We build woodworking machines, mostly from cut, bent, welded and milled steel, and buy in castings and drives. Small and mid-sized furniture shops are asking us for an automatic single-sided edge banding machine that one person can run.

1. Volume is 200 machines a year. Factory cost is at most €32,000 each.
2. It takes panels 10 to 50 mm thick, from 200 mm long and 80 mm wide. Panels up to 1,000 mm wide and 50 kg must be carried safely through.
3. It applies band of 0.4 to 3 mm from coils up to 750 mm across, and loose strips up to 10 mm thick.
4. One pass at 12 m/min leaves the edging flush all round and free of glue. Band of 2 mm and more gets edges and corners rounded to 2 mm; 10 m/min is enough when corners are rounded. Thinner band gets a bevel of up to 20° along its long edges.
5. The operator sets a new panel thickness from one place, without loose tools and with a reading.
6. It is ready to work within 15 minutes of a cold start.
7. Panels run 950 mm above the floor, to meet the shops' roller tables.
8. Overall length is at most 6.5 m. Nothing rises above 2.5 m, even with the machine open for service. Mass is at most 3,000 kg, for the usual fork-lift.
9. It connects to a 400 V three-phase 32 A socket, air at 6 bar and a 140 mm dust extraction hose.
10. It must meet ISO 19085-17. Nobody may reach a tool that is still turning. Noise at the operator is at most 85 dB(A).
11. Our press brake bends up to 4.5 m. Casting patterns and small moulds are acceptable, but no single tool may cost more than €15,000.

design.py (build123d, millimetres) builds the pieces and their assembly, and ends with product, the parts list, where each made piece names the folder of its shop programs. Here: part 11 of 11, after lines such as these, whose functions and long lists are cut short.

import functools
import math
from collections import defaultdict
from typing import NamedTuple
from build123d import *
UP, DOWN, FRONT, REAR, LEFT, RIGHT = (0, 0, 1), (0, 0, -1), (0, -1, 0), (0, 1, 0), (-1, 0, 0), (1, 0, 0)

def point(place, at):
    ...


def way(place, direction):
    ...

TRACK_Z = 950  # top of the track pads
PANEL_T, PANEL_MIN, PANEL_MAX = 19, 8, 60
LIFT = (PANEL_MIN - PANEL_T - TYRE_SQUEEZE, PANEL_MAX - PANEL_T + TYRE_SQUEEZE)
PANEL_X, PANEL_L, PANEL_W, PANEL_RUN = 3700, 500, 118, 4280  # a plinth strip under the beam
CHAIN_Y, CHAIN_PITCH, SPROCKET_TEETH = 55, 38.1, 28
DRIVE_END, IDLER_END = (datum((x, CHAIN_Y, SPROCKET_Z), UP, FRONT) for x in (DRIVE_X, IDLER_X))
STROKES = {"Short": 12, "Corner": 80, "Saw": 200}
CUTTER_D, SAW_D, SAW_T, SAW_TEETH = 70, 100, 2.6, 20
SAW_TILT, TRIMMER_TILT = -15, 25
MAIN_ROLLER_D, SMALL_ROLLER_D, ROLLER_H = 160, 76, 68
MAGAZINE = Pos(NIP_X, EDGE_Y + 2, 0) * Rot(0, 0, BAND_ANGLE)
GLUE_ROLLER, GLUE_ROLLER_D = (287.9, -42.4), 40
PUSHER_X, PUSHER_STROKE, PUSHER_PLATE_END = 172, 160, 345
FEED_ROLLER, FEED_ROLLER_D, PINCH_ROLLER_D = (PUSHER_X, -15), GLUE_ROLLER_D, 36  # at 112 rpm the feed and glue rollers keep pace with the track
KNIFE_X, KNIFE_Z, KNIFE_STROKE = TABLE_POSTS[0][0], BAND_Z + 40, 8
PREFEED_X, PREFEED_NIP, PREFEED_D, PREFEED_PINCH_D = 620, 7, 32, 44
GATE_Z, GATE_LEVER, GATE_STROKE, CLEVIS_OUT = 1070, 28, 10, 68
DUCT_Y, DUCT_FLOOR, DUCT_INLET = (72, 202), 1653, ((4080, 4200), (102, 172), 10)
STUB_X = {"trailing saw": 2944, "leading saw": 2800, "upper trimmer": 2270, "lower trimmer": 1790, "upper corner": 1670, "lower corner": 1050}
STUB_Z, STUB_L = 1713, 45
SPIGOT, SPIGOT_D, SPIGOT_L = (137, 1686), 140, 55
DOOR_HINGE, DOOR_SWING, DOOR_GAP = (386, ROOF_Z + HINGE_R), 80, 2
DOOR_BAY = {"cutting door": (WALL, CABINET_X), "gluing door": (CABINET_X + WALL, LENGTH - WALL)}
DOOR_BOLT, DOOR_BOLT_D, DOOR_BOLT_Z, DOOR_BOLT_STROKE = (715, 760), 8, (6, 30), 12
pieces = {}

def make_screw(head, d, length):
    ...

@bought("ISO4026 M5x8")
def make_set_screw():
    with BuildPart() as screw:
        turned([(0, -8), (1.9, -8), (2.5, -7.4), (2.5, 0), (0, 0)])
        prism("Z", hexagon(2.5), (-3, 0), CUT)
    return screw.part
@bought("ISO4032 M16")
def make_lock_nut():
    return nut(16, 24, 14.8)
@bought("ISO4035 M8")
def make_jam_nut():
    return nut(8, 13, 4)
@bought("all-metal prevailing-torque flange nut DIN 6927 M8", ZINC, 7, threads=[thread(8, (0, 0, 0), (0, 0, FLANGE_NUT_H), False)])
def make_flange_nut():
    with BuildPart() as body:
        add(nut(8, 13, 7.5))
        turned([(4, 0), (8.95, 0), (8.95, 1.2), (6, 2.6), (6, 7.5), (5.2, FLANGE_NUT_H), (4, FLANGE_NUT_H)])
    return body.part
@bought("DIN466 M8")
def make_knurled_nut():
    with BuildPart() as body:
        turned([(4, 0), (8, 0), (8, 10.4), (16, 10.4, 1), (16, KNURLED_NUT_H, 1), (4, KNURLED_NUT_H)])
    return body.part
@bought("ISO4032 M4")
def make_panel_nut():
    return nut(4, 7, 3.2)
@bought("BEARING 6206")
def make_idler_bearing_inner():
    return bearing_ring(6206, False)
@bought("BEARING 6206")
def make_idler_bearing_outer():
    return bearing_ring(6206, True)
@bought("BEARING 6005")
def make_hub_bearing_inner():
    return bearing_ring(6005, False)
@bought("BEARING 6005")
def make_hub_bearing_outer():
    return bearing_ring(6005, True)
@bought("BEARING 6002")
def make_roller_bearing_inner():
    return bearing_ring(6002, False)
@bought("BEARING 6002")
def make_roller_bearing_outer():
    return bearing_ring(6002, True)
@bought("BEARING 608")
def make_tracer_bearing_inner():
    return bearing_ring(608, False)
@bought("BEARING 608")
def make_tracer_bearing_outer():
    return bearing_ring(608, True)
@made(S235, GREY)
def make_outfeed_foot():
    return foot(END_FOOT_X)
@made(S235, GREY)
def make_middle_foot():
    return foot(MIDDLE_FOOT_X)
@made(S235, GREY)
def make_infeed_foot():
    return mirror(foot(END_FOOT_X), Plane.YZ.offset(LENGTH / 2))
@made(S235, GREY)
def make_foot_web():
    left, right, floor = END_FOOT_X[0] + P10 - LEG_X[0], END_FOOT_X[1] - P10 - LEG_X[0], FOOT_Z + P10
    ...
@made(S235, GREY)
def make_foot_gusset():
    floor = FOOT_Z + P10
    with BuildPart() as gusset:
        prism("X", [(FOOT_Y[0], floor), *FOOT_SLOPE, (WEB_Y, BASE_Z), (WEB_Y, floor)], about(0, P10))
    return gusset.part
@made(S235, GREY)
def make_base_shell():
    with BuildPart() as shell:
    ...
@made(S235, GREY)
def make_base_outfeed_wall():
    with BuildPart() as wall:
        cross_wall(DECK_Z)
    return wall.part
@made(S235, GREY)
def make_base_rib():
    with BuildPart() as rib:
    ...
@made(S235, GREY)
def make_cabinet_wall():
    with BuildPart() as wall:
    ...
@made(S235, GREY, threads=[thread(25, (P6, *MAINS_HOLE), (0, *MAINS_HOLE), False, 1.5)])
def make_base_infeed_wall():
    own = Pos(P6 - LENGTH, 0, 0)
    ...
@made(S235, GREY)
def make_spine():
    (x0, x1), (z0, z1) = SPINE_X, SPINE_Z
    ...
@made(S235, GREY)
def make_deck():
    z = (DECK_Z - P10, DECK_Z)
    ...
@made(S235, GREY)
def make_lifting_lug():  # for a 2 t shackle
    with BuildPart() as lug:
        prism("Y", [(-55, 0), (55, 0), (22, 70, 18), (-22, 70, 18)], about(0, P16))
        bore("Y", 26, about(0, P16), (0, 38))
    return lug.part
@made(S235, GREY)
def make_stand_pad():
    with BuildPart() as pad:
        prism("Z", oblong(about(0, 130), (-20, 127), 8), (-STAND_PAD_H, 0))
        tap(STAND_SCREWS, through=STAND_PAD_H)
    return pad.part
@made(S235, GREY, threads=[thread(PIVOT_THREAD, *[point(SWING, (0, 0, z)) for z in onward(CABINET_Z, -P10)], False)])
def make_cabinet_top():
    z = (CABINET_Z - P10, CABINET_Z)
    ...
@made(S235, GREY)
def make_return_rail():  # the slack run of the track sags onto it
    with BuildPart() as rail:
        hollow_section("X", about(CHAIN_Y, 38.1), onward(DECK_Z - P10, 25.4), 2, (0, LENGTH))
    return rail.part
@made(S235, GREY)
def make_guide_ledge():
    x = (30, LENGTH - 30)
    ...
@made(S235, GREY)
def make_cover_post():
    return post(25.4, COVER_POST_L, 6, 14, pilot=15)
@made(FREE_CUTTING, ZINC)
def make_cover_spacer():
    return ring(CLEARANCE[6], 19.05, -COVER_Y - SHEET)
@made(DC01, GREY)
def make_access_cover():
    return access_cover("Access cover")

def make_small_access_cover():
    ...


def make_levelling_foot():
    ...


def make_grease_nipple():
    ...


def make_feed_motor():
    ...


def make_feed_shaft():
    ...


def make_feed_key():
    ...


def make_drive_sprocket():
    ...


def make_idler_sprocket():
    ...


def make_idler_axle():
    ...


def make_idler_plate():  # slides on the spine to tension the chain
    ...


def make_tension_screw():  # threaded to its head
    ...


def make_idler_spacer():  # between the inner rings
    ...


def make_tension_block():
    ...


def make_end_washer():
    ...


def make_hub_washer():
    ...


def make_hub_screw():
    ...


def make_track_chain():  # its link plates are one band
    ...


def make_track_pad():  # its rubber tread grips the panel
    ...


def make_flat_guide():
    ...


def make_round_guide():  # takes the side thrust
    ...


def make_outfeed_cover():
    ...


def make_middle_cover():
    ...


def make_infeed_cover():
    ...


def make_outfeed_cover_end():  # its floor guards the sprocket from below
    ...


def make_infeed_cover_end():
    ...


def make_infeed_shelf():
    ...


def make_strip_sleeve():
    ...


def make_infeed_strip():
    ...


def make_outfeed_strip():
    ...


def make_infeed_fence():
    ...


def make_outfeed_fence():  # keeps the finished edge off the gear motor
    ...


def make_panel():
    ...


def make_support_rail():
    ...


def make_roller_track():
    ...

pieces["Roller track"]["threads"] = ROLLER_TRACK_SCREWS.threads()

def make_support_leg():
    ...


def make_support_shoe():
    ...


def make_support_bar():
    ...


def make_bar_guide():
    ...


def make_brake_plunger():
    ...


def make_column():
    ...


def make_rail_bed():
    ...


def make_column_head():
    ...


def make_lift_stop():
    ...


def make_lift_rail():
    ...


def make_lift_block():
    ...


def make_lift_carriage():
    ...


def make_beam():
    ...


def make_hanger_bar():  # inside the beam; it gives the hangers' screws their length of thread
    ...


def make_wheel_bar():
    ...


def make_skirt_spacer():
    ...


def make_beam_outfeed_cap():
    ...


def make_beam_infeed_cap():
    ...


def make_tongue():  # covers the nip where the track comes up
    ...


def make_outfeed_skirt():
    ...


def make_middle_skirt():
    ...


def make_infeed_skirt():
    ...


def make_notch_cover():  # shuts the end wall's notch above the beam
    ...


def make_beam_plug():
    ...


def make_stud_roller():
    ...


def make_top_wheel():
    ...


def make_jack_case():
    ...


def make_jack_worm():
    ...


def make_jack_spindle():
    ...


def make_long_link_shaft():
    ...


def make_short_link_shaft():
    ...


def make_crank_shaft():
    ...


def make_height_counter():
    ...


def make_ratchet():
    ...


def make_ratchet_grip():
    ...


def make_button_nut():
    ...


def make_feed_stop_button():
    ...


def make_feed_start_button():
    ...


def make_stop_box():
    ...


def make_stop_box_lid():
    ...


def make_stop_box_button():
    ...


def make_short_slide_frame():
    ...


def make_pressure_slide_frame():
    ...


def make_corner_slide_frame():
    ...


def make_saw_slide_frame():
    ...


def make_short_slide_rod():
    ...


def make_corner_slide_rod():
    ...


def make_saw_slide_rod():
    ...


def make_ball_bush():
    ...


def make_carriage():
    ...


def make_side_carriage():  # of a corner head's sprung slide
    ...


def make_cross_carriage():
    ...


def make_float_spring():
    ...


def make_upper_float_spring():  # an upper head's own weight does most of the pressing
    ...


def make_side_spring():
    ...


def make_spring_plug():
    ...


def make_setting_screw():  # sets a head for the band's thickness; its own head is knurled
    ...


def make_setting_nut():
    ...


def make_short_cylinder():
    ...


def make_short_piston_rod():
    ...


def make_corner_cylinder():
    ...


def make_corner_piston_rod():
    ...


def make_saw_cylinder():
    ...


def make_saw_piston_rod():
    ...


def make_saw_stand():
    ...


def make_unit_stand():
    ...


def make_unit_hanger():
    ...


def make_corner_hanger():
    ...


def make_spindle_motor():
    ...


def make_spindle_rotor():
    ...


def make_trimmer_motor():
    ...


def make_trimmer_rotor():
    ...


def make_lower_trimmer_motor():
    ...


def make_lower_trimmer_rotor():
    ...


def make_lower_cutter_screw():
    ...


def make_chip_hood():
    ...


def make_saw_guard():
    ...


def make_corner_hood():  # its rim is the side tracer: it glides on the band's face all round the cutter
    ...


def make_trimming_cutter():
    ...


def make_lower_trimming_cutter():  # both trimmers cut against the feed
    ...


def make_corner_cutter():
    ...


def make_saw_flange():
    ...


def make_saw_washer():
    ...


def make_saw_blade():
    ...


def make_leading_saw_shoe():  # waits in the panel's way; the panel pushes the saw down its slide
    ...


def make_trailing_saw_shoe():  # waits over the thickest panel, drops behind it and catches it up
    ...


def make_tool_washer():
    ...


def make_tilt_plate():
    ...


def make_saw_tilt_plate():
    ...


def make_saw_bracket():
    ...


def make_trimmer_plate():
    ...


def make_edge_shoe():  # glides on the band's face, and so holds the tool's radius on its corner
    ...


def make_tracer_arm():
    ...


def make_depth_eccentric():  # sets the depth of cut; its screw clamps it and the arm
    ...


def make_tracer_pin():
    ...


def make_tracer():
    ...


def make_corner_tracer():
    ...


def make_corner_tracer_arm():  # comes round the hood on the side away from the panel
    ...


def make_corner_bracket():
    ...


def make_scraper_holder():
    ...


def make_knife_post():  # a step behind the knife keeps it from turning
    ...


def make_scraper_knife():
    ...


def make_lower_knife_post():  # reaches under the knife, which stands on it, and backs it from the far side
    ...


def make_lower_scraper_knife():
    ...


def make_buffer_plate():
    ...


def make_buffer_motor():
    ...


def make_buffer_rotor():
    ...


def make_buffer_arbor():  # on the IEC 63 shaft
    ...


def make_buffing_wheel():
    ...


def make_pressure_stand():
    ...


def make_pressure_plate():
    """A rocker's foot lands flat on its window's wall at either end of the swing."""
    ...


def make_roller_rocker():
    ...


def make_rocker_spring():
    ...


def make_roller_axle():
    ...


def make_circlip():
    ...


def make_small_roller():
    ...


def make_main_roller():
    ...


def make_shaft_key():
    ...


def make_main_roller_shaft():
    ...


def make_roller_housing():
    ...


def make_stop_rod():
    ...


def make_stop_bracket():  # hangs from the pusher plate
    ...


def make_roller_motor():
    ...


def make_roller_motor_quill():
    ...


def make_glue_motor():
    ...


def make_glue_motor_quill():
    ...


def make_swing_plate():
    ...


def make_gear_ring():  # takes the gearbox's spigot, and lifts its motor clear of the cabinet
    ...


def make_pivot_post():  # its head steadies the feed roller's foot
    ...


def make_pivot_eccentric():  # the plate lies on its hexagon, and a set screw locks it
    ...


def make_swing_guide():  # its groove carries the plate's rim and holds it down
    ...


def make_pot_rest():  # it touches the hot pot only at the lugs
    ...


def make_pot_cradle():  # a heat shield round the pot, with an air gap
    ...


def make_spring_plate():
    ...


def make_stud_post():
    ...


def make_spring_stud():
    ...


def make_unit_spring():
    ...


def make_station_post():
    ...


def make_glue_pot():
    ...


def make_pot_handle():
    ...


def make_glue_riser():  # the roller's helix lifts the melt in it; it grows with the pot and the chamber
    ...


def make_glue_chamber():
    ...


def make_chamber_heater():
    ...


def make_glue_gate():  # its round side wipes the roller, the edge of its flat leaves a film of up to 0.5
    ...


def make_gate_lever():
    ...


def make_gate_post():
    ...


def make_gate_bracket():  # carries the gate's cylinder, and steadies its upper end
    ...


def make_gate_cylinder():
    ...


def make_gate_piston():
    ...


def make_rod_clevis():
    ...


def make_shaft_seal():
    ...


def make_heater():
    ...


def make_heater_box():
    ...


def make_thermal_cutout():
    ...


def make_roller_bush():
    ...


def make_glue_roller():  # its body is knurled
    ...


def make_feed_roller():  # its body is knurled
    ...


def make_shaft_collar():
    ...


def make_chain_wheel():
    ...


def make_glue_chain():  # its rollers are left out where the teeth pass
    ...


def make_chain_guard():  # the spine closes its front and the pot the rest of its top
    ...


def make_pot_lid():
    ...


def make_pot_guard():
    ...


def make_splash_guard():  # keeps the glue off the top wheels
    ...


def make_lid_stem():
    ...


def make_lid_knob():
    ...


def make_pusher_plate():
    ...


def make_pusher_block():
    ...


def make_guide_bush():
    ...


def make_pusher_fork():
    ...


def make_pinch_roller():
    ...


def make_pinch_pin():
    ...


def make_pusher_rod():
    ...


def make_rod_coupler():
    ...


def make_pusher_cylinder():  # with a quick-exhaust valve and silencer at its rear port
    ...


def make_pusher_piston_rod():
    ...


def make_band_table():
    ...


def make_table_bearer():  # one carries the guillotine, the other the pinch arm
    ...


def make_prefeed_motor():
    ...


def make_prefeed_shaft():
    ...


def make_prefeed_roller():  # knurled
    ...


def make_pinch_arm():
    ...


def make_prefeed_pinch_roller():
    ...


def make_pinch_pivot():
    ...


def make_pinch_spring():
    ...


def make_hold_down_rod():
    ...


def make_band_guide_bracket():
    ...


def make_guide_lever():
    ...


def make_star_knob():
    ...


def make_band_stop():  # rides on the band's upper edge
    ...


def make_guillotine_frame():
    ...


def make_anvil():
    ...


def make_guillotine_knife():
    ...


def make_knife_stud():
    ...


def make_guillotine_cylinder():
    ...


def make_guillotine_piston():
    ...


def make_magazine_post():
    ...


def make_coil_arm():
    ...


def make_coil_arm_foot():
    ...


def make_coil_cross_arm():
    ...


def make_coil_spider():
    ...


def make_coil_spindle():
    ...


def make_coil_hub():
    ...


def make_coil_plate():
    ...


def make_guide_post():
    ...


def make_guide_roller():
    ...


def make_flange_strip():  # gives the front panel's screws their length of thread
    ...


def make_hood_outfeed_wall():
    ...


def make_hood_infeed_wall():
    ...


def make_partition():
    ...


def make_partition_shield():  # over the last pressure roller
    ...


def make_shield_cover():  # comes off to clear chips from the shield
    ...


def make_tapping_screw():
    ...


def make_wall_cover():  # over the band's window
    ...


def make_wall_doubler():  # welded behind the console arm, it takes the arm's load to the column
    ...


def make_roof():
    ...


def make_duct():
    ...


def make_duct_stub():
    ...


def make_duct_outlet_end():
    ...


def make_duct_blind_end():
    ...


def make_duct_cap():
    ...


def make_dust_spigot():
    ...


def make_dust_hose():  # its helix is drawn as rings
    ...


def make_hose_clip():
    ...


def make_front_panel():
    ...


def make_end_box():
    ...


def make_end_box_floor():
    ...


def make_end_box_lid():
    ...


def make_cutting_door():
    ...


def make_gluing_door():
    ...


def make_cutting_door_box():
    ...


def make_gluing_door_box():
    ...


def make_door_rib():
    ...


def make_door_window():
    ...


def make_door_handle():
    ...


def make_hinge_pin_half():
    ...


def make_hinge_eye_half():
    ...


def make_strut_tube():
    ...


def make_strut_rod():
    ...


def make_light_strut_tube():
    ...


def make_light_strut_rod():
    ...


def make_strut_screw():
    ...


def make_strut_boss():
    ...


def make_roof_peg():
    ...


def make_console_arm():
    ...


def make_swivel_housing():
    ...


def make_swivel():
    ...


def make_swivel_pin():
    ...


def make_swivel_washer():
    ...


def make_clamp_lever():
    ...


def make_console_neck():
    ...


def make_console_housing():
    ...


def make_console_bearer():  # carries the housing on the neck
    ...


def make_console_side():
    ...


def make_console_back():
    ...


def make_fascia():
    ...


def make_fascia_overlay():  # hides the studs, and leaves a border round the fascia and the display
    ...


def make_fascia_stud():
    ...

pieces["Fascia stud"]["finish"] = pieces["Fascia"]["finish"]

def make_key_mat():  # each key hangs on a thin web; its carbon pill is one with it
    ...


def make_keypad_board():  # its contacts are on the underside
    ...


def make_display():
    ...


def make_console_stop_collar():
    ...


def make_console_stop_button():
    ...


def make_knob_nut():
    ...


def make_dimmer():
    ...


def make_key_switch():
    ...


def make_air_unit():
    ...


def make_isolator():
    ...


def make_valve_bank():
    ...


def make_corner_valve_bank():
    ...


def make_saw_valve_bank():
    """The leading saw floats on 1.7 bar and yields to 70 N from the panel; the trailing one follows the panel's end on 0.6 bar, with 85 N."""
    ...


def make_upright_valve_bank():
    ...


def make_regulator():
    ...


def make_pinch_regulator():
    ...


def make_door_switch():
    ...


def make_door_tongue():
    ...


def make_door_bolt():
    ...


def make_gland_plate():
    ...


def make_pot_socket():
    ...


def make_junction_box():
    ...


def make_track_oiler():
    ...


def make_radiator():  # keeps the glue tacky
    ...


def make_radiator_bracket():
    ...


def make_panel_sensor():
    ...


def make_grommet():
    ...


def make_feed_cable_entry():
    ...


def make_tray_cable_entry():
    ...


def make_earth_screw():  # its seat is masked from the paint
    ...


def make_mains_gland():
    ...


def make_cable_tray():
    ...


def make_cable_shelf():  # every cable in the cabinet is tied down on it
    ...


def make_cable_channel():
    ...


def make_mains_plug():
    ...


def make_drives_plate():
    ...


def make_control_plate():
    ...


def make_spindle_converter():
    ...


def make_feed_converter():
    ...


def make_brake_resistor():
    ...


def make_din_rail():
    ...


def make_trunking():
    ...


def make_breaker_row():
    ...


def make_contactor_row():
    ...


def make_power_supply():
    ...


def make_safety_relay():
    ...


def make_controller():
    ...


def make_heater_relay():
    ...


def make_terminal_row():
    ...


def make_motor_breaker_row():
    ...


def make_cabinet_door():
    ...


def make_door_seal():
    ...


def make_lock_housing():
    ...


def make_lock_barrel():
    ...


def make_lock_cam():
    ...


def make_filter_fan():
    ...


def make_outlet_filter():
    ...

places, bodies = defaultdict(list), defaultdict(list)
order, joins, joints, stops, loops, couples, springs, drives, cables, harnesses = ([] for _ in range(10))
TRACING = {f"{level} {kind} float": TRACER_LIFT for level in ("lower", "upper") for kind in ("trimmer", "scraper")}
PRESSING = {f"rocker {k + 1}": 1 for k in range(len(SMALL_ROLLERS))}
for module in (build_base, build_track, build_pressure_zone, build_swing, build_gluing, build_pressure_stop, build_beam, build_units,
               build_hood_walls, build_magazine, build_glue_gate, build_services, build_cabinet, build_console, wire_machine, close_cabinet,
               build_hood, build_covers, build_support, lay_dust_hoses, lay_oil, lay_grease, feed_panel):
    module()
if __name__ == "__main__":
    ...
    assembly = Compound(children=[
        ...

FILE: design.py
        *[at * make_small_access_cover() for at in places["Small access cover"]],  # Small access cover
        *[at * make_levelling_foot() for at in places["Levelling foot"]],  # Levelling foot
        *[at * make_grease_nipple() for at in places["Grease nipple"]],  # Grease nipple
        *[at * make_feed_motor() for at in places["Feed motor"]],  # Feed motor
        *[at * make_feed_shaft() for at in places["Feed shaft"]],  # Feed shaft
        *[at * make_feed_key() for at in places["Feed key"]],  # Feed key
        *[at * make_drive_sprocket() for at in places["Drive sprocket"]],  # Drive sprocket
        *[at * make_idler_sprocket() for at in places["Idler sprocket"]],  # Idler sprocket
        *[at * make_idler_axle() for at in places["Idler axle"]],  # Idler axle
        *[at * make_idler_plate() for at in places["Idler plate"]],  # Idler plate
        *[at * make_tension_screw() for at in places["Tension screw"]],  # Tension screw
        *[at * make_idler_spacer() for at in places["Idler spacer"]],  # Idler spacer
        *[at * make_tension_block() for at in places["Tension block"]],  # Tension block
        *[at * make_end_washer() for at in places["End washer"]],  # End washer
        *[at * make_hub_washer() for at in places["Hub washer"]],  # Hub washer
        *[at * make_hub_screw() for at in places["Hub screw"]],  # Hub screw
        *[at * make_track_chain() for at in places["Track chain"]],  # Track chain
        *[at * make_track_pad() for at in places["Track pad"]],  # Track pad
        *[at * make_flat_guide() for at in places["Flat guide"]],  # Flat guide
        *[at * make_round_guide() for at in places["Round guide"]],  # Round guide
        *[at * make_outfeed_cover() for at in places["Outfeed cover"]],  # Outfeed cover
        *[at * make_middle_cover() for at in places["Middle cover"]],  # Middle cover
        *[at * make_infeed_cover() for at in places["Infeed cover"]],  # Infeed cover
        *[at * make_outfeed_cover_end() for at in places["Outfeed cover end"]],  # Outfeed cover end
        *[at * make_infeed_cover_end() for at in places["Infeed cover end"]],  # Infeed cover end
        *[at * make_infeed_shelf() for at in places["Infeed shelf"]],  # Infeed shelf
        *[at * make_strip_sleeve() for at in places["Strip sleeve"]],  # Strip sleeve
        *[at * make_infeed_strip() for at in places["Infeed strip"]],  # Infeed strip
        *[at * make_outfeed_strip() for at in places["Outfeed strip"]],  # Outfeed strip
        *[at * make_infeed_fence() for at in places["Infeed fence"]],  # Infeed fence
        *[at * make_outfeed_fence() for at in places["Outfeed fence"]],  # Outfeed fence
        *[at * make_panel() for at in places["Panel"]],  # Panel
        *[at * make_support_rail() for at in places["Support rail"]],  # Support rail
        *[at * make_roller_track() for at in places["Roller track"]],  # Roller track
        *[at * make_support_leg() for at in places["Support leg"]],  # Support leg
        *[at * make_support_shoe() for at in places["Support shoe"]],  # Support shoe
        *[at * make_support_bar() for at in places["Support bar"]],  # Support bar
        *[at * make_bar_guide() for at in places["Bar guide"]],  # Bar guide
        *[at * make_brake_plunger() for at in places["Brake plunger"]],  # Brake plunger
        *[at * make_column() for at in places["Column"]],  # Column
        *[at * make_rail_bed() for at in places["Rail bed"]],  # Rail bed
        *[at * make_column_head() for at in places["Column head"]],  # Column head
        *[at * make_lift_stop() for at in places["Lift stop"]],  # Lift stop
        *[at * make_lift_rail() for at in places["Lift rail"]],  # Lift rail
        *[at * make_lift_block() for at in places["Lift block"]],  # Lift block
        *[at * make_lift_carriage() for at in places["Lift carriage"]],  # Lift carriage
        *[at * make_beam() for at in places["Beam"]],  # Beam
        *[at * make_hanger_bar() for at in places["Hanger bar"]],  # Hanger bar
        *[at * make_wheel_bar() for at in places["Wheel bar"]],  # Wheel bar
        *[at * make_skirt_spacer() for at in places["Skirt spacer"]],  # Skirt spacer
        *[at * make_beam_outfeed_cap() for at in places["Beam outfeed cap"]],  # Beam outfeed cap
        *[at * make_beam_infeed_cap() for at in places["Beam infeed cap"]],  # Beam infeed cap
        *[at * make_tongue() for at in places["Tongue"]],  # Tongue
        *[at * make_outfeed_skirt() for at in places["Outfeed skirt"]],  # Outfeed skirt
        *[at * make_middle_skirt() for at in places["Middle skirt"]],  # Middle skirt
        *[at * make_infeed_skirt() for at in places["Infeed skirt"]],  # Infeed skirt
        *[at * make_notch_cover() for at in places["Notch cover"]],  # Notch cover
        *[at * make_beam_plug() for at in places["Beam plug"]],  # Beam plug
        *[at * make_stud_roller() for at in places["Stud roller"]],  # Stud roller
        *[at * make_top_wheel() for at in places["Top wheel"]],  # Top wheel
        *[at * make_jack_case() for at in places["Jack case"]],  # Jack case
        *[at * make_jack_worm() for at in places["Jack worm"]],  # Jack worm
        *[at * make_jack_spindle() for at in places["Jack spindle"]],  # Jack spindle
        *[at * make_long_link_shaft() for at in places["Long link shaft"]],  # Long link shaft
        *[at * make_short_link_shaft() for at in places["Short link shaft"]],  # Short link shaft
        *[at * make_crank_shaft() for at in places["Crank shaft"]],  # Crank shaft
        *[at * make_height_counter() for at in places["Height counter"]],  # Height counter
        *[at * make_ratchet() for at in places["Ratchet"]],  # Ratchet
        *[at * make_ratchet_grip() for at in places["Ratchet grip"]],  # Ratchet grip
        *[at * make_button_nut() for at in places["Button nut"]],  # Button nut
        *[at * make_feed_stop_button() for at in places["Feed stop button"]],  # Feed stop button
        *[at * make_feed_start_button() for at in places["Feed start button"]],  # Feed start button
        *[at * make_stop_box() for at in places["Stop box"]],  # Stop box
        *[at * make_stop_box_lid() for at in places["Stop box lid"]],  # Stop box lid
        *[at * make_stop_box_button() for at in places["Stop box button"]],  # Stop box button

        *[at * make_short_slide_frame() for at in places["Short slide frame"]],  # Short slide frame
        *[at * make_pressure_slide_frame() for at in places["Pressure slide frame"]],  # Pressure slide frame
        *[at * make_corner_slide_frame() for at in places["Corner slide frame"]],  # Corner slide frame
        *[at * make_saw_slide_frame() for at in places["Saw slide frame"]],  # Saw slide frame
        *[at * make_short_slide_rod() for at in places["Short slide rod"]],  # Short slide rod
        *[at * make_corner_slide_rod() for at in places["Corner slide rod"]],  # Corner slide rod
        *[at * make_saw_slide_rod() for at in places["Saw slide rod"]],  # Saw slide rod
        *[at * make_ball_bush() for at in places["Ball bush"]],  # Ball bush
        *[at * make_carriage() for at in places["Carriage"]],  # Carriage
        *[at * make_side_carriage() for at in places["Side carriage"]],  # Side carriage
        *[at * make_cross_carriage() for at in places["Cross carriage"]],  # Cross carriage
        *[at * make_float_spring() for at in places["Float spring"]],  # Float spring
        *[at * make_upper_float_spring() for at in places["Upper float spring"]],  # Upper float spring
        *[at * make_side_spring() for at in places["Side spring"]],  # Side spring
        *[at * make_spring_plug() for at in places["Spring plug"]],  # Spring plug
        *[at * make_setting_screw() for at in places["Setting screw"]],  # Setting screw
        *[at * make_setting_nut() for at in places["Setting nut"]],  # Setting nut
        *[at * make_short_cylinder() for at in places["Short cylinder"]],  # Short cylinder
        *[at * make_short_piston_rod() for at in places["Short piston rod"]],  # Short piston rod
        *[at * make_corner_cylinder() for at in places["Corner cylinder"]],  # Corner cylinder
        *[at * make_corner_piston_rod() for at in places["Corner piston rod"]],  # Corner piston rod
        *[at * make_saw_cylinder() for at in places["Saw cylinder"]],  # Saw cylinder
        *[at * make_saw_piston_rod() for at in places["Saw piston rod"]],  # Saw piston rod
        *[at * make_saw_stand() for at in places["Saw stand"]],  # Saw stand
        *[at * make_unit_stand() for at in places["Unit stand"]],  # Unit stand
        *[at * make_unit_hanger() for at in places["Unit hanger"]],  # Unit hanger
        *[at * make_corner_hanger() for at in places["Corner hanger"]],  # Corner hanger
        *[at * make_spindle_motor() for at in places["Spindle motor"]],  # Spindle motor
        *[at * make_spindle_rotor() for at in places["Spindle rotor"]],  # Spindle rotor
        *[at * make_trimmer_motor() for at in places["Trimmer motor"]],  # Trimmer motor
        *[at * make_trimmer_rotor() for at in places["Trimmer rotor"]],  # Trimmer rotor
        *[at * make_lower_trimmer_motor() for at in places["Lower trimmer motor"]],  # Lower trimmer motor
        *[at * make_lower_trimmer_rotor() for at in places["Lower trimmer rotor"]],  # Lower trimmer rotor
        *[at * make_lower_cutter_screw() for at in places["Lower cutter screw"]],  # Lower cutter screw
        *[at * make_chip_hood() for at in places["Chip hood"]],  # Chip hood
        *[at * make_saw_guard() for at in places["Saw guard"]],  # Saw guard
        *[at * make_corner_hood() for at in places["Corner hood"]],  # Corner hood
        *[at * make_trimming_cutter() for at in places["Trimming cutter"]],  # Trimming cutter
        *[at * make_lower_trimming_cutter() for at in places["Lower trimming cutter"]],  # Lower trimming cutter
        *[at * make_corner_cutter() for at in places["Corner cutter"]],  # Corner cutter
        *[at * make_saw_flange() for at in places["Saw flange"]],  # Saw flange
        *[at * make_saw_washer() for at in places["Saw washer"]],  # Saw washer
        *[at * make_saw_blade() for at in places["Saw blade"]],  # Saw blade
        *[at * make_leading_saw_shoe() for at in places["Leading saw shoe"]],  # Leading saw shoe
        *[at * make_trailing_saw_shoe() for at in places["Trailing saw shoe"]],  # Trailing saw shoe
        *[at * make_tool_washer() for at in places["Tool washer"]],  # Tool washer
        *[at * make_tilt_plate() for at in places["Tilt plate"]],  # Tilt plate
        *[at * make_saw_tilt_plate() for at in places["Saw tilt plate"]],  # Saw tilt plate
        *[at * make_saw_bracket() for at in places["Saw bracket"]],  # Saw bracket
        *[at * make_trimmer_plate() for at in places["Trimmer plate"]],  # Trimmer plate
        *[at * make_edge_shoe() for at in places["Edge shoe"]],  # Edge shoe
        *[at * make_tracer_arm() for at in places["Tracer arm"]],  # Tracer arm
        *[at * make_depth_eccentric() for at in places["Depth eccentric"]],  # Depth eccentric
        *[at * make_tracer_pin() for at in places["Tracer pin"]],  # Tracer pin
        *[at * make_tracer() for at in places["Tracer"]],  # Tracer
        *[at * make_corner_tracer() for at in places["Corner tracer"]],  # Corner tracer
        *[at * make_corner_tracer_arm() for at in places["Corner tracer arm"]],  # Corner tracer arm
        *[at * make_corner_bracket() for at in places["Corner bracket"]],  # Corner bracket
        *[at * make_scraper_holder() for at in places["Scraper holder"]],  # Scraper holder
        *[at * make_knife_post() for at in places["Knife post"]],  # Knife post
        *[at * make_scraper_knife() for at in places["Scraper knife"]],  # Scraper knife
        *[at * make_lower_knife_post() for at in places["Lower knife post"]],  # Lower knife post
        *[at * make_lower_scraper_knife() for at in places["Lower scraper knife"]],  # Lower scraper knife
        *[at * make_buffer_plate() for at in places["Buffer plate"]],  # Buffer plate
        *[at * make_buffer_motor() for at in places["Buffer motor"]],  # Buffer motor
        *[at * make_buffer_rotor() for at in places["Buffer rotor"]],  # Buffer rotor
        *[at * make_buffer_arbor() for at in places["Buffer arbor"]],  # Buffer arbor
        *[at * make_buffing_wheel() for at in places["Buffing wheel"]],  # Buffing wheel
        *[at * make_pressure_stand() for at in places["Pressure stand"]],  # Pressure stand
        *[at * make_pressure_plate() for at in places["Pressure plate"]],  # Pressure plate
        *[at * make_roller_rocker() for at in places["Roller rocker"]],  # Roller rocker
        *[at * make_rocker_spring() for at in places["Rocker spring"]],  # Rocker spring
        *[at * make_roller_axle() for at in places["Roller axle"]],  # Roller axle
        *[at * make_circlip() for at in places["Circlip"]],  # Circlip
        *[at * make_small_roller() for at in places["Small roller"]],  # Small roller
        *[at * make_main_roller() for at in places["Main roller"]],  # Main roller
        *[at * make_shaft_key() for at in places["Shaft key"]],  # Shaft key
        *[at * make_main_roller_shaft() for at in places["Main roller shaft"]],  # Main roller shaft
        *[at * make_roller_housing() for at in places["Roller housing"]],  # Roller housing
        *[at * make_stop_rod() for at in places["Stop rod"]],  # Stop rod
        *[at * make_stop_bracket() for at in places["Stop bracket"]],  # Stop bracket
        *[at * make_roller_motor() for at in places["Roller motor"]],  # Roller motor
        *[at * make_roller_motor_quill() for at in places["Roller motor quill"]],  # Roller motor quill
        *[at * make_glue_motor() for at in places["Glue motor"]],  # Glue motor
        *[at * make_glue_motor_quill() for at in places["Glue motor quill"]],  # Glue motor quill
        *[at * make_swing_plate() for at in places["Swing plate"]],  # Swing plate
        *[at * make_gear_ring() for at in places["Gear ring"]],  # Gear ring
        *[at * make_pivot_post() for at in places["Pivot post"]],  # Pivot post
        *[at * make_pivot_eccentric() for at in places["Pivot eccentric"]],  # Pivot eccentric
        *[at * make_swing_guide() for at in places["Swing guide"]],  # Swing guide
        *[at * make_pot_rest() for at in places["Pot rest"]],  # Pot rest
        *[at * make_pot_cradle() for at in places["Pot cradle"]],  # Pot cradle
        *[at * make_spring_plate() for at in places["Spring plate"]],  # Spring plate
        *[at * make_stud_post() for at in places["Stud post"]],  # Stud post
        *[at * make_spring_stud() for at in places["Spring stud"]],  # Spring stud
        *[at * make_unit_spring() for at in places["Unit spring"]],  # Unit spring
        *[at * make_station_post() for at in places["Station post"]],  # Station post
        *[at * make_glue_pot() for at in places["Glue pot"]],  # Glue pot
        *[at * make_pot_handle() for at in places["Pot handle"]],  # Pot handle
        *[at * make_glue_riser() for at in places["Glue riser"]],  # Glue riser
        *[at * make_glue_chamber() for at in places["Glue chamber"]],  # Glue chamber
        *[at * make_chamber_heater() for at in places["Chamber heater"]],  # Chamber heater
        *[at * make_glue_gate() for at in places["Glue gate"]],  # Glue gate
        *[at * make_gate_lever() for at in places["Gate lever"]],  # Gate lever
        *[at * make_gate_post() for at in places["Gate post"]],  # Gate post
        *[at * make_gate_bracket() for at in places["Gate bracket"]],  # Gate bracket
        *[at * make_gate_cylinder() for at in places["Gate cylinder"]],  # Gate cylinder
        *[at * make_gate_piston() for at in places["Gate piston"]],  # Gate piston
        *[at * make_rod_clevis() for at in places["Rod clevis"]],  # Rod clevis
        *[at * make_shaft_seal() for at in places["Shaft seal"]],  # Shaft seal
        *[at * make_heater() for at in places["Heater"]],  # Heater
        *[at * make_heater_box() for at in places["Heater box"]],  # Heater box
        *[at * make_thermal_cutout() for at in places["Thermal cutout"]],  # Thermal cutout
        *[at * make_roller_bush() for at in places["Roller bush"]],  # Roller bush
        *[at * make_glue_roller() for at in places["Glue roller"]],  # Glue roller
        *[at * make_feed_roller() for at in places["Feed roller"]],  # Feed roller
        *[at * make_shaft_collar() for at in places["Shaft collar"]],  # Shaft collar
        *[at * make_chain_wheel() for at in places["Chain wheel"]],  # Chain wheel
        *[at * make_glue_chain() for at in places["Glue chain"]],  # Glue chain
        *[at * make_chain_guard() for at in places["Chain guard"]],  # Chain guard
        *[at * make_pot_lid() for at in places["Pot lid"]],  # Pot lid
        *[at * make_pot_guard() for at in places["Pot guard"]],  # Pot guard
        *[at * make_splash_guard() for at in places["Splash guard"]],  # Splash guard
        *[at * make_lid_stem() for at in places["Lid stem"]],  # Lid stem
        *[at * make_lid_knob() for at in places["Lid knob"]],  # Lid knob
        *[at * make_pusher_plate() for at in places["Pusher plate"]],  # Pusher plate
        *[at * make_pusher_block() for at in places["Pusher block"]],  # Pusher block
        *[at * make_guide_bush() for at in places["Guide bush"]],  # Guide bush
        *[at * make_pusher_fork() for at in places["Pusher fork"]],  # Pusher fork
        *[at * make_pinch_roller() for at in places["Pinch roller"]],  # Pinch roller
        *[at * make_pinch_pin() for at in places["Pinch pin"]],  # Pinch pin
        *[at * make_pusher_rod() for at in places["Pusher rod"]],  # Pusher rod
        *[at * make_rod_coupler() for at in places["Rod coupler"]],  # Rod coupler
        *[at * make_pusher_cylinder() for at in places["Pusher cylinder"]],  # Pusher cylinder
        *[at * make_pusher_piston_rod() for at in places["Pusher piston rod"]],  # Pusher piston rod
        *[at * make_band_table() for at in places["Band table"]],  # Band table
        *[at * make_table_bearer() for at in places["Table bearer"]],  # Table bearer
        *[at * make_prefeed_motor() for at in places["Prefeed motor"]],  # Prefeed motor
        *[at * make_prefeed_shaft() for at in places["Prefeed shaft"]],  # Prefeed shaft
        *[at * make_prefeed_roller() for at in places["Prefeed roller"]],  # Prefeed roller
        *[at * make_pinch_arm() for at in places["Pinch arm"]],  # Pinch arm
        *[at * make_prefeed_pinch_roller() for at in places["Prefeed pinch roller"]],  # Prefeed pinch roller
        *[at * make_pinch_pivot() for at in places["Pinch pivot"]],  # Pinch pivot
        *[at * make_pinch_spring() for at in places["Pinch spring"]],  # Pinch spring
        *[at * make_hold_down_rod() for at in places["Hold down rod"]],  # Hold down rod
        *[at * make_band_guide_bracket() for at in places["Band guide bracket"]],  # Band guide bracket
        *[at * make_guide_lever() for at in places["Guide lever"]],  # Guide lever
        *[at * make_star_knob() for at in places["Star knob"]],  # Star knob
        *[at * make_band_stop() for at in places["Band stop"]],  # Band stop
        *[at * make_guillotine_frame() for at in places["Guillotine frame"]],  # Guillotine frame
        *[at * make_anvil() for at in places["Anvil"]],  # Anvil
        *[at * make_guillotine_knife() for at in places["Guillotine knife"]],  # Guillotine knife
        *[at * make_knife_stud() for at in places["Knife stud"]],  # Knife stud
        *[at * make_guillotine_cylinder() for at in places["Guillotine cylinder"]],  # Guillotine cylinder
        *[at * make_guillotine_piston() for at in places["Guillotine piston"]],  # Guillotine piston
        *[at * make_magazine_post() for at in places["Magazine post"]],  # Magazine post
        *[at * make_coil_arm() for at in places["Coil arm"]],  # Coil arm
        *[at * make_coil_arm_foot() for at in places["Coil arm foot"]],  # Coil arm foot
        *[at * make_coil_cross_arm() for at in places["Coil cross arm"]],  # Coil cross arm
        *[at * make_coil_spider() for at in places["Coil spider"]],  # Coil spider
        *[at * make_coil_spindle() for at in places["Coil spindle"]],  # Coil spindle
        *[at * make_coil_hub() for at in places["Coil hub"]],  # Coil hub
        *[at * make_coil_plate() for at in places["Coil plate"]],  # Coil plate
        *[at * make_guide_post() for at in places["Guide post"]],  # Guide post
        *[at * make_guide_roller() for at in places["Guide roller"]],  # Guide roller
        *[at * make_flange_strip() for at in places["Flange strip"]],  # Flange strip
        *[at * make_hood_outfeed_wall() for at in places["Hood outfeed wall"]],  # Hood outfeed wall
        *[at * make_hood_infeed_wall() for at in places["Hood infeed wall"]],  # Hood infeed wall
        *[at * make_partition() for at in places["Partition"]],  # Partition
        *[at * make_partition_shield() for at in places["Partition shield"]],  # Partition shield
        *[at * make_shield_cover() for at in places["Shield cover"]],  # Shield cover
        *[at * make_tapping_screw() for at in places["Tapping screw"]],  # Tapping screw
        *[at * make_wall_cover() for at in places["Wall cover"]],  # Wall cover
        *[at * make_wall_doubler() for at in places["Wall doubler"]],  # Wall doubler
        *[at * make_roof() for at in places["Roof"]],  # Roof
        *[at * make_duct() for at in places["Duct"]],  # Duct
        *[at * make_duct_stub() for at in places["Duct stub"]],  # Duct stub
        *[at * make_duct_outlet_end() for at in places["Duct outlet end"]],  # Duct outlet end
        *[at * make_duct_blind_end() for at in places["Duct blind end"]],  # Duct blind end
        *[at * make_duct_cap() for at in places["Duct cap"]],  # Duct cap
        *[at * make_dust_spigot() for at in places["Dust spigot"]],  # Dust spigot
        *[at * make_dust_hose() for at in places["Dust hose"]],  # Dust hose
        *[at * make_hose_clip() for at in places["Hose clip"]],  # Hose clip
        *[at * make_front_panel() for at in places["Front panel"]],  # Front panel
        *[at * make_end_box() for at in places["End box"]],  # End box
        *[at * make_end_box_floor() for at in places["End box floor"]],  # End box floor
        *[at * make_end_box_lid() for at in places["End box lid"]],  # End box lid
        *[at * make_cutting_door() for at in places["Cutting door"]],  # Cutting door
        *[at * make_gluing_door() for at in places["Gluing door"]],  # Gluing door
        *[at * make_cutting_door_box() for at in places["Cutting door box"]],  # Cutting door box
        *[at * make_gluing_door_box() for at in places["Gluing door box"]],  # Gluing door box
        *[at * make_door_rib() for at in places["Door rib"]],  # Door rib
        *[at * make_door_window() for at in places["Door window"]],  # Door window
        *[at * make_door_handle() for at in places["Door handle"]],  # Door handle
        *[at * make_hinge_pin_half() for at in places["Hinge pin half"]],  # Hinge pin half
        *[at * make_hinge_eye_half() for at in places["Hinge eye half"]],  # Hinge eye half
        *[at * make_strut_tube() for at in places["Strut tube"]],  # Strut tube
        *[at * make_strut_rod() for at in places["Strut rod"]],  # Strut rod
        *[at * make_light_strut_tube() for at in places["Light strut tube"]],  # Light strut tube
        *[at * make_light_strut_rod() for at in places["Light strut rod"]],  # Light strut rod
        *[at * make_strut_screw() for at in places["Strut screw"]],  # Strut screw
        *[at * make_strut_boss() for at in places["Strut boss"]],  # Strut boss
        *[at * make_roof_peg() for at in places["Roof peg"]],  # Roof peg
        *[at * make_console_arm() for at in places["Console arm"]],  # Console arm
        *[at * make_swivel_housing() for at in places["Swivel housing"]],  # Swivel housing
        *[at * make_swivel() for at in places["Swivel"]],  # Swivel
        *[at * make_swivel_pin() for at in places["Swivel pin"]],  # Swivel pin
        *[at * make_swivel_washer() for at in places["Swivel washer"]],  # Swivel washer
        *[at * make_clamp_lever() for at in places["Clamp lever"]],  # Clamp lever
        *[at * make_console_neck() for at in places["Console neck"]],  # Console neck
        *[at * make_console_housing() for at in places["Console housing"]],  # Console housing
        *[at * make_console_bearer() for at in places["Console bearer"]],  # Console bearer
        *[at * make_console_side() for at in places["Console side"]],  # Console side
        *[at * make_console_back() for at in places["Console back"]],  # Console back
        *[at * make_fascia() for at in places["Fascia"]],  # Fascia
        *[at * make_fascia_overlay() for at in places["Fascia overlay"]],  # Fascia overlay
        *[at * make_fascia_stud() for at in places["Fascia stud"]],  # Fascia stud
        *[at * make_key_mat() for at in places["Key mat"]],  # Key mat
        *[at * make_keypad_board() for at in places["Keypad board"]],  # Keypad board
        *[at * make_display() for at in places["Display"]],  # Display
        *[at * make_console_stop_collar() for at in places["Console stop collar"]],  # Console stop collar
        *[at * make_console_stop_button() for at in places["Console stop button"]],  # Console stop button
        *[at * make_knob_nut() for at in places["Knob nut"]],  # Knob nut
        *[at * make_dimmer() for at in places["Dimmer"]],  # Dimmer
        *[at * make_key_switch() for at in places["Key switch"]],  # Key switch
        *[at * make_air_unit() for at in places["Air unit"]],  # Air unit
        *[at * make_isolator() for at in places["Isolator"]],  # Isolator
        *[at * make_valve_bank() for at in places["Valve bank"]],  # Valve bank
        *[at * make_corner_valve_bank() for at in places["Corner valve bank"]],  # Corner valve bank
        *[at * make_saw_valve_bank() for at in places["Saw valve bank"]],  # Saw valve bank
        *[at * make_upright_valve_bank() for at in places["Upright valve bank"]],  # Upright valve bank
        *[at * make_regulator() for at in places["Regulator"]],  # Regulator
        *[at * make_pinch_regulator() for at in places["Pinch regulator"]],  # Pinch regulator
        *[at * make_door_switch() for at in places["Door switch"]],  # Door switch
        *[at * make_door_tongue() for at in places["Door tongue"]],  # Door tongue
        *[at * make_door_bolt() for at in places["Door bolt"]],  # Door bolt
        *[at * make_gland_plate() for at in places["Gland plate"]],  # Gland plate
        *[at * make_pot_socket() for at in places["Pot socket"]],  # Pot socket
        *[at * make_junction_box() for at in places["Junction box"]],  # Junction box
        *[at * make_track_oiler() for at in places["Track oiler"]],  # Track oiler
        *[at * make_radiator() for at in places["Radiator"]],  # Radiator
        *[at * make_radiator_bracket() for at in places["Radiator bracket"]],  # Radiator bracket
        *[at * make_panel_sensor() for at in places["Panel sensor"]],  # Panel sensor
        *[at * make_grommet() for at in places["Grommet"]],  # Grommet
        *[at * make_feed_cable_entry() for at in places["Feed cable entry"]],  # Feed cable entry
        *[at * make_tray_cable_entry() for at in places["Tray cable entry"]],  # Tray cable entry
        *[at * make_earth_screw() for at in places["Earth screw"]],  # Earth screw
        *[at * make_mains_gland() for at in places["Mains gland"]],  # Mains gland
        *[at * make_cable_tray() for at in places["Cable tray"]],  # Cable tray
        *[at * make_cable_shelf() for at in places["Cable shelf"]],  # Cable shelf
        *[at * make_cable_channel() for at in places["Cable channel"]],  # Cable channel
        *[at * make_mains_plug() for at in places["Mains plug"]],  # Mains plug
        *[at * make_drives_plate() for at in places["Drives plate"]],  # Drives plate
        *[at * make_control_plate() for at in places["Control plate"]],  # Control plate
        *[at * make_spindle_converter() for at in places["Spindle converter"]],  # Spindle converter
        *[at * make_feed_converter() for at in places["Feed converter"]],  # Feed converter
        *[at * make_brake_resistor() for at in places["Brake resistor"]],  # Brake resistor
        *[at * make_din_rail() for at in places["Din rail"]],  # Din rail
        *[at * make_trunking() for at in places["Trunking"]],  # Trunking
        *[at * make_breaker_row() for at in places["Breaker row"]],  # Breaker row
        *[at * make_contactor_row() for at in places["Contactor row"]],  # Contactor row
        *[at * make_power_supply() for at in places["Power supply"]],  # Power supply
        *[at * make_safety_relay() for at in places["Safety relay"]],  # Safety relay
        *[at * make_controller() for at in places["Controller"]],  # Controller
        *[at * make_heater_relay() for at in places["Heater relay"]],  # Heater relay
        *[at * make_terminal_row() for at in places["Terminal row"]],  # Terminal row
        *[at * make_motor_breaker_row() for at in places["Motor breaker row"]],  # Motor breaker row
        *[at * make_cabinet_door() for at in places["Cabinet door"]],  # Cabinet door
        *[at * make_door_seal() for at in places["Door seal"]],  # Door seal
        *[at * make_lock_housing() for at in places["Lock housing"]],  # Lock housing
        *[at * make_lock_barrel() for at in places["Lock barrel"]],  # Lock barrel
        *[at * make_lock_cam() for at in places["Lock cam"]],  # Lock cam
        *[at * make_filter_fan() for at in places["Filter fan"]],  # Filter fan
        *[at * make_outlet_filter() for at in places["Outlet filter"]],  # Outlet filter
        *[at * make_screw("Button", 4, 10) for at in places["Button screw M4x10"]],  # Button screw M4x10
        *[at * make_screw("Button", 5, 10) for at in places["Button screw M5x10"]],  # Button screw M5x10
        *[at * make_screw("Button", 5, 16) for at in places["Button screw M5x16"]],  # Button screw M5x16
        *[at * make_screw("Button", 6, 12) for at in places["Button screw M6x12"]],  # Button screw M6x12
        *[at * make_screw("Button", 6, 50) for at in places["Button screw M6x50"]],  # Button screw M6x50
        *[at * make_screw("Button", 8, 20) for at in places["Button screw M8x20"]],  # Button screw M8x20
        *[at * make_screw("Cap", 6, 16) for at in places["Cap screw M6x16"]],  # Cap screw M6x16
        *[at * make_screw("Cap", 6, 20) for at in places["Cap screw M6x20"]],  # Cap screw M6x20
        *[at * make_screw("Cap", 6, 25) for at in places["Cap screw M6x25"]],  # Cap screw M6x25
        *[at * make_screw("Cap", 6, 35) for at in places["Cap screw M6x35"]],  # Cap screw M6x35
        *[at * make_screw("Cap", 8, 20) for at in places["Cap screw M8x20"]],  # Cap screw M8x20
        *[at * make_screw("Cap", 8, 25) for at in places["Cap screw M8x25"]],  # Cap screw M8x25
        *[at * make_screw("Cap", 8, 30) for at in places["Cap screw M8x30"]],  # Cap screw M8x30
        *[at * make_screw("Cap", 10, 30) for at in places["Cap screw M10x30"]],  # Cap screw M10x30
        *[at * make_screw("Cap", 12, 20) for at in places["Cap screw M12x20"]],  # Cap screw M12x20
        *[at * make_screw("Cap", 12, 30) for at in places["Cap screw M12x30"]],  # Cap screw M12x30
        *[at * make_screw("Cap", 12, 40) for at in places["Cap screw M12x40"]],  # Cap screw M12x40
    ])

    RUNNING = {"track": 360 / (SPROCKET_TEETH * CHAIN_PITCH), "main roller": 360 / (math.pi * MAIN_ROLLER_D), "coil plate": 0.2,
               **{joint: 360 / (math.pi * d) for joint, d in (("glue roller", GLUE_ROLLER_D), ("pinch roller", PINCH_ROLLER_D), ("prefeed", PREFEED_D), ("prefeed pinch", PREFEED_PINCH_D))},
               **{j["name"]: 360 / (math.pi * SMALL_ROLLER_D) for j in joints if j["name"].startswith("pressure roller")},
               **{j["name"]: 360 / (math.pi * CUTTER_D) * (1 if "lower" in j["name"] else -1) for j in joints if j["name"].endswith("tracer")},
               **{d["joint"]: 3 for d in drives if d["joint"].endswith(("spindle", "buffer"))}}  # degrees for each mm of feed

    def run_to(feed, seconds, **more):
        turning = {joint: round(rate * feed) for joint, rate in RUNNING.items()}
        return {"move": {"feed": feed, **turning, **{k.replace("_", " "): v for k, v in more.items()}}, "seconds": seconds, "steady": True}

    product = {
        "name": "Automatic edge banding machine",
        "yearly": 200,

        "pieces": pieces,
        "bodies": bodies,
        "joins": joins,
        "joints": joints,
        "stops": stops,
        "loops": loops,
        "couples": couples,
        "springs": springs,
        "followers": [{"joint": "glue unit", "between": ["Spring plate-1", "Flange nut-1"], "toward": -1}],
        "drives": drives,
        "tools": [{"on": "Panel-1", "at": [PANEL_X + PANEL_L / 2, CHAIN_Y, TRACK_Z + PANEL_T], "payload_kg": 50}],
        # Supplies: 400 V three-phase with neutral, 32 A, from the plug through the main switch Q0 to four 10 A breakers; 24 V 5 A from
        # the rail supply G1, behind fuses F5 (2 A: console, sensors), F6 (2 A: pre-feed) and F7 (4 A: controller, safety relay, fan); air at 6 bar.
        # F1, feed converter U1: feed motor 2.2 kW; by contactors K2 and K3 the pressure roller motor 0.18 kW and, through its junction box,
        # the glue motor 0.25 kW, which so follow the feed.
        # F2, spindle converter U2 with brake resistor R1, a motor breaker for each: saws and corner heads 4 x 0.35 kW, trimmers 2 x 0.55 kW.
        # F3, contactor K1: buffers 2 x 0.18 kW at 50 Hz.
        # F4, contactor K4, at 230 V: by the solid-state relay V1 and the cut-out, heaters 2 x 800 W and 160 W; radiator 250 W; rail supply.
        # Controller A1, 24 V: console, panel sensor, encoder, start and stop buttons, pre-feed motor, four valve banks with the cylinders'
        # reed switches, pressure switch, thermocouples and oiler.
        # Air: the wall's valves work the pressure slide behind a regulator; the upright ones the guillotine, the glue gate and,
        # behind its own regulator, the pusher; those on the deck the saws, behind relieving regulators, and, behind their port regulators, the corner heads.
        # Safety relay K0, 24 V: both emergency stops and both door switches; it drops the contactors and the air's dump valve at once,
        # the converters' torque when they have braked, and frees the doors' bolts when the buffers have run down.
        "harnesses": [harness.written() for harness in harnesses],
        "cables": cables,
        "fills": [{"in": "Glue pot-1", "of": "resin", "litres": 1}],  # EVA hot melt
        "beside": ["Mains plug-1"],
        "order": order,
        "show": [
            {"move": {"beam": LIFT[1], "support": 400, "pusher": PUSHER_STROKE, "pressure slide": STROKES["Short"]}, "seconds": 1},
            {"move": {"beam": 0, "pusher": 0, "pressure slide": 0, "gate ram": GATE_STROKE}, "seconds": 0.6},
            run_to(260, 0.3, **PRESSING),
            run_to(931.8, 0.7),
            run_to(1073.2, 0.4, leading_saw=200, guillotine=KNIFE_STROKE, gate_ram=0),
            run_to(1275, 0.3, guillotine=0),
            run_to(1302.6, 0.1, trailing_saw=60),
            run_to(1401.6, 0.3, trailing_saw=200),
            run_to(1560, 0.2, **TRACING),
            run_to(1800, 0.2, lower_corner_slide=17, lower_corner_cross=17, upper_corner_slide=17, upper_corner_cross=17),
            run_to(4100, 2, leading_saw=0, trailing_saw=0),
            {"move": {f"{name} bolt": DOOR_BOLT_STROKE for name in DOOR_BAY}, "seconds": 0.2},
            {"move": {"cutting door": DOOR_SWING, "gluing door": DOOR_SWING, "console": 50, "leading saw tilt": SAW_TILT, "trailing saw tilt": SAW_TILT,
                      "lower trimmer tilt": TRIMMER_TILT, "upper trimmer tilt": TRIMMER_TILT}, "seconds": 1.2},
        ],
        "spec": {
            "grams": 2200000, "volts": 400, "watts": 7000, "size": [5860, None, None],
            "hot": {"Heater-1": 200, "Heater-2": 200, "Chamber heater-1": 200, "Radiator-1": 450},
            "work": [{"drive": "guillotine", "by": "fluid", "out": "guillotine", "travel": KNIFE_STROKE, "newtons": 2500, "rated": 2800}],
            "loads": [{"on": "Main roller-1", "newtons": 490, "way": REAR}, {"on": "Glue roller-1", "newtons": 200, "way": REAR},
                      {"on": "Anvil-1", "newtons": 2800, "way": way(MAGAZINE, REAR)}],
            "flows": [{"of": "air", "in": [STUB_X["trailing saw"], DUCT_Y[1] + STUB_L / 2, STUB_Z], "out": [0, *SPIGOT], "bore": 40}],
            "mates": [["Lift rail-2", "rail 30"], ["Lift block-2", "square block 30"], ["Rail bed-2", "rail bed 30"],
                      ["Feed shaft-1", "keyed shaft 60", point(DRIVE_END, (0, 0, -5)), FRONT], ["Drive sprocket-1", "keyed hub 60"], ["Idler axle-1", "shaft seat 6206"],
                      ["Idler sprocket-1", "housing seat 6206"], ["Roller housing-1", "housing seat 6005"], ["Carriage-3", "bush seat LM16"],
                      ["Pusher cylinder-1", "mini cylinder 25"], ["Gate cylinder-1", "ISO cylinder front 32"], ["Fascia-1", "22 hole"]],
        },
    }
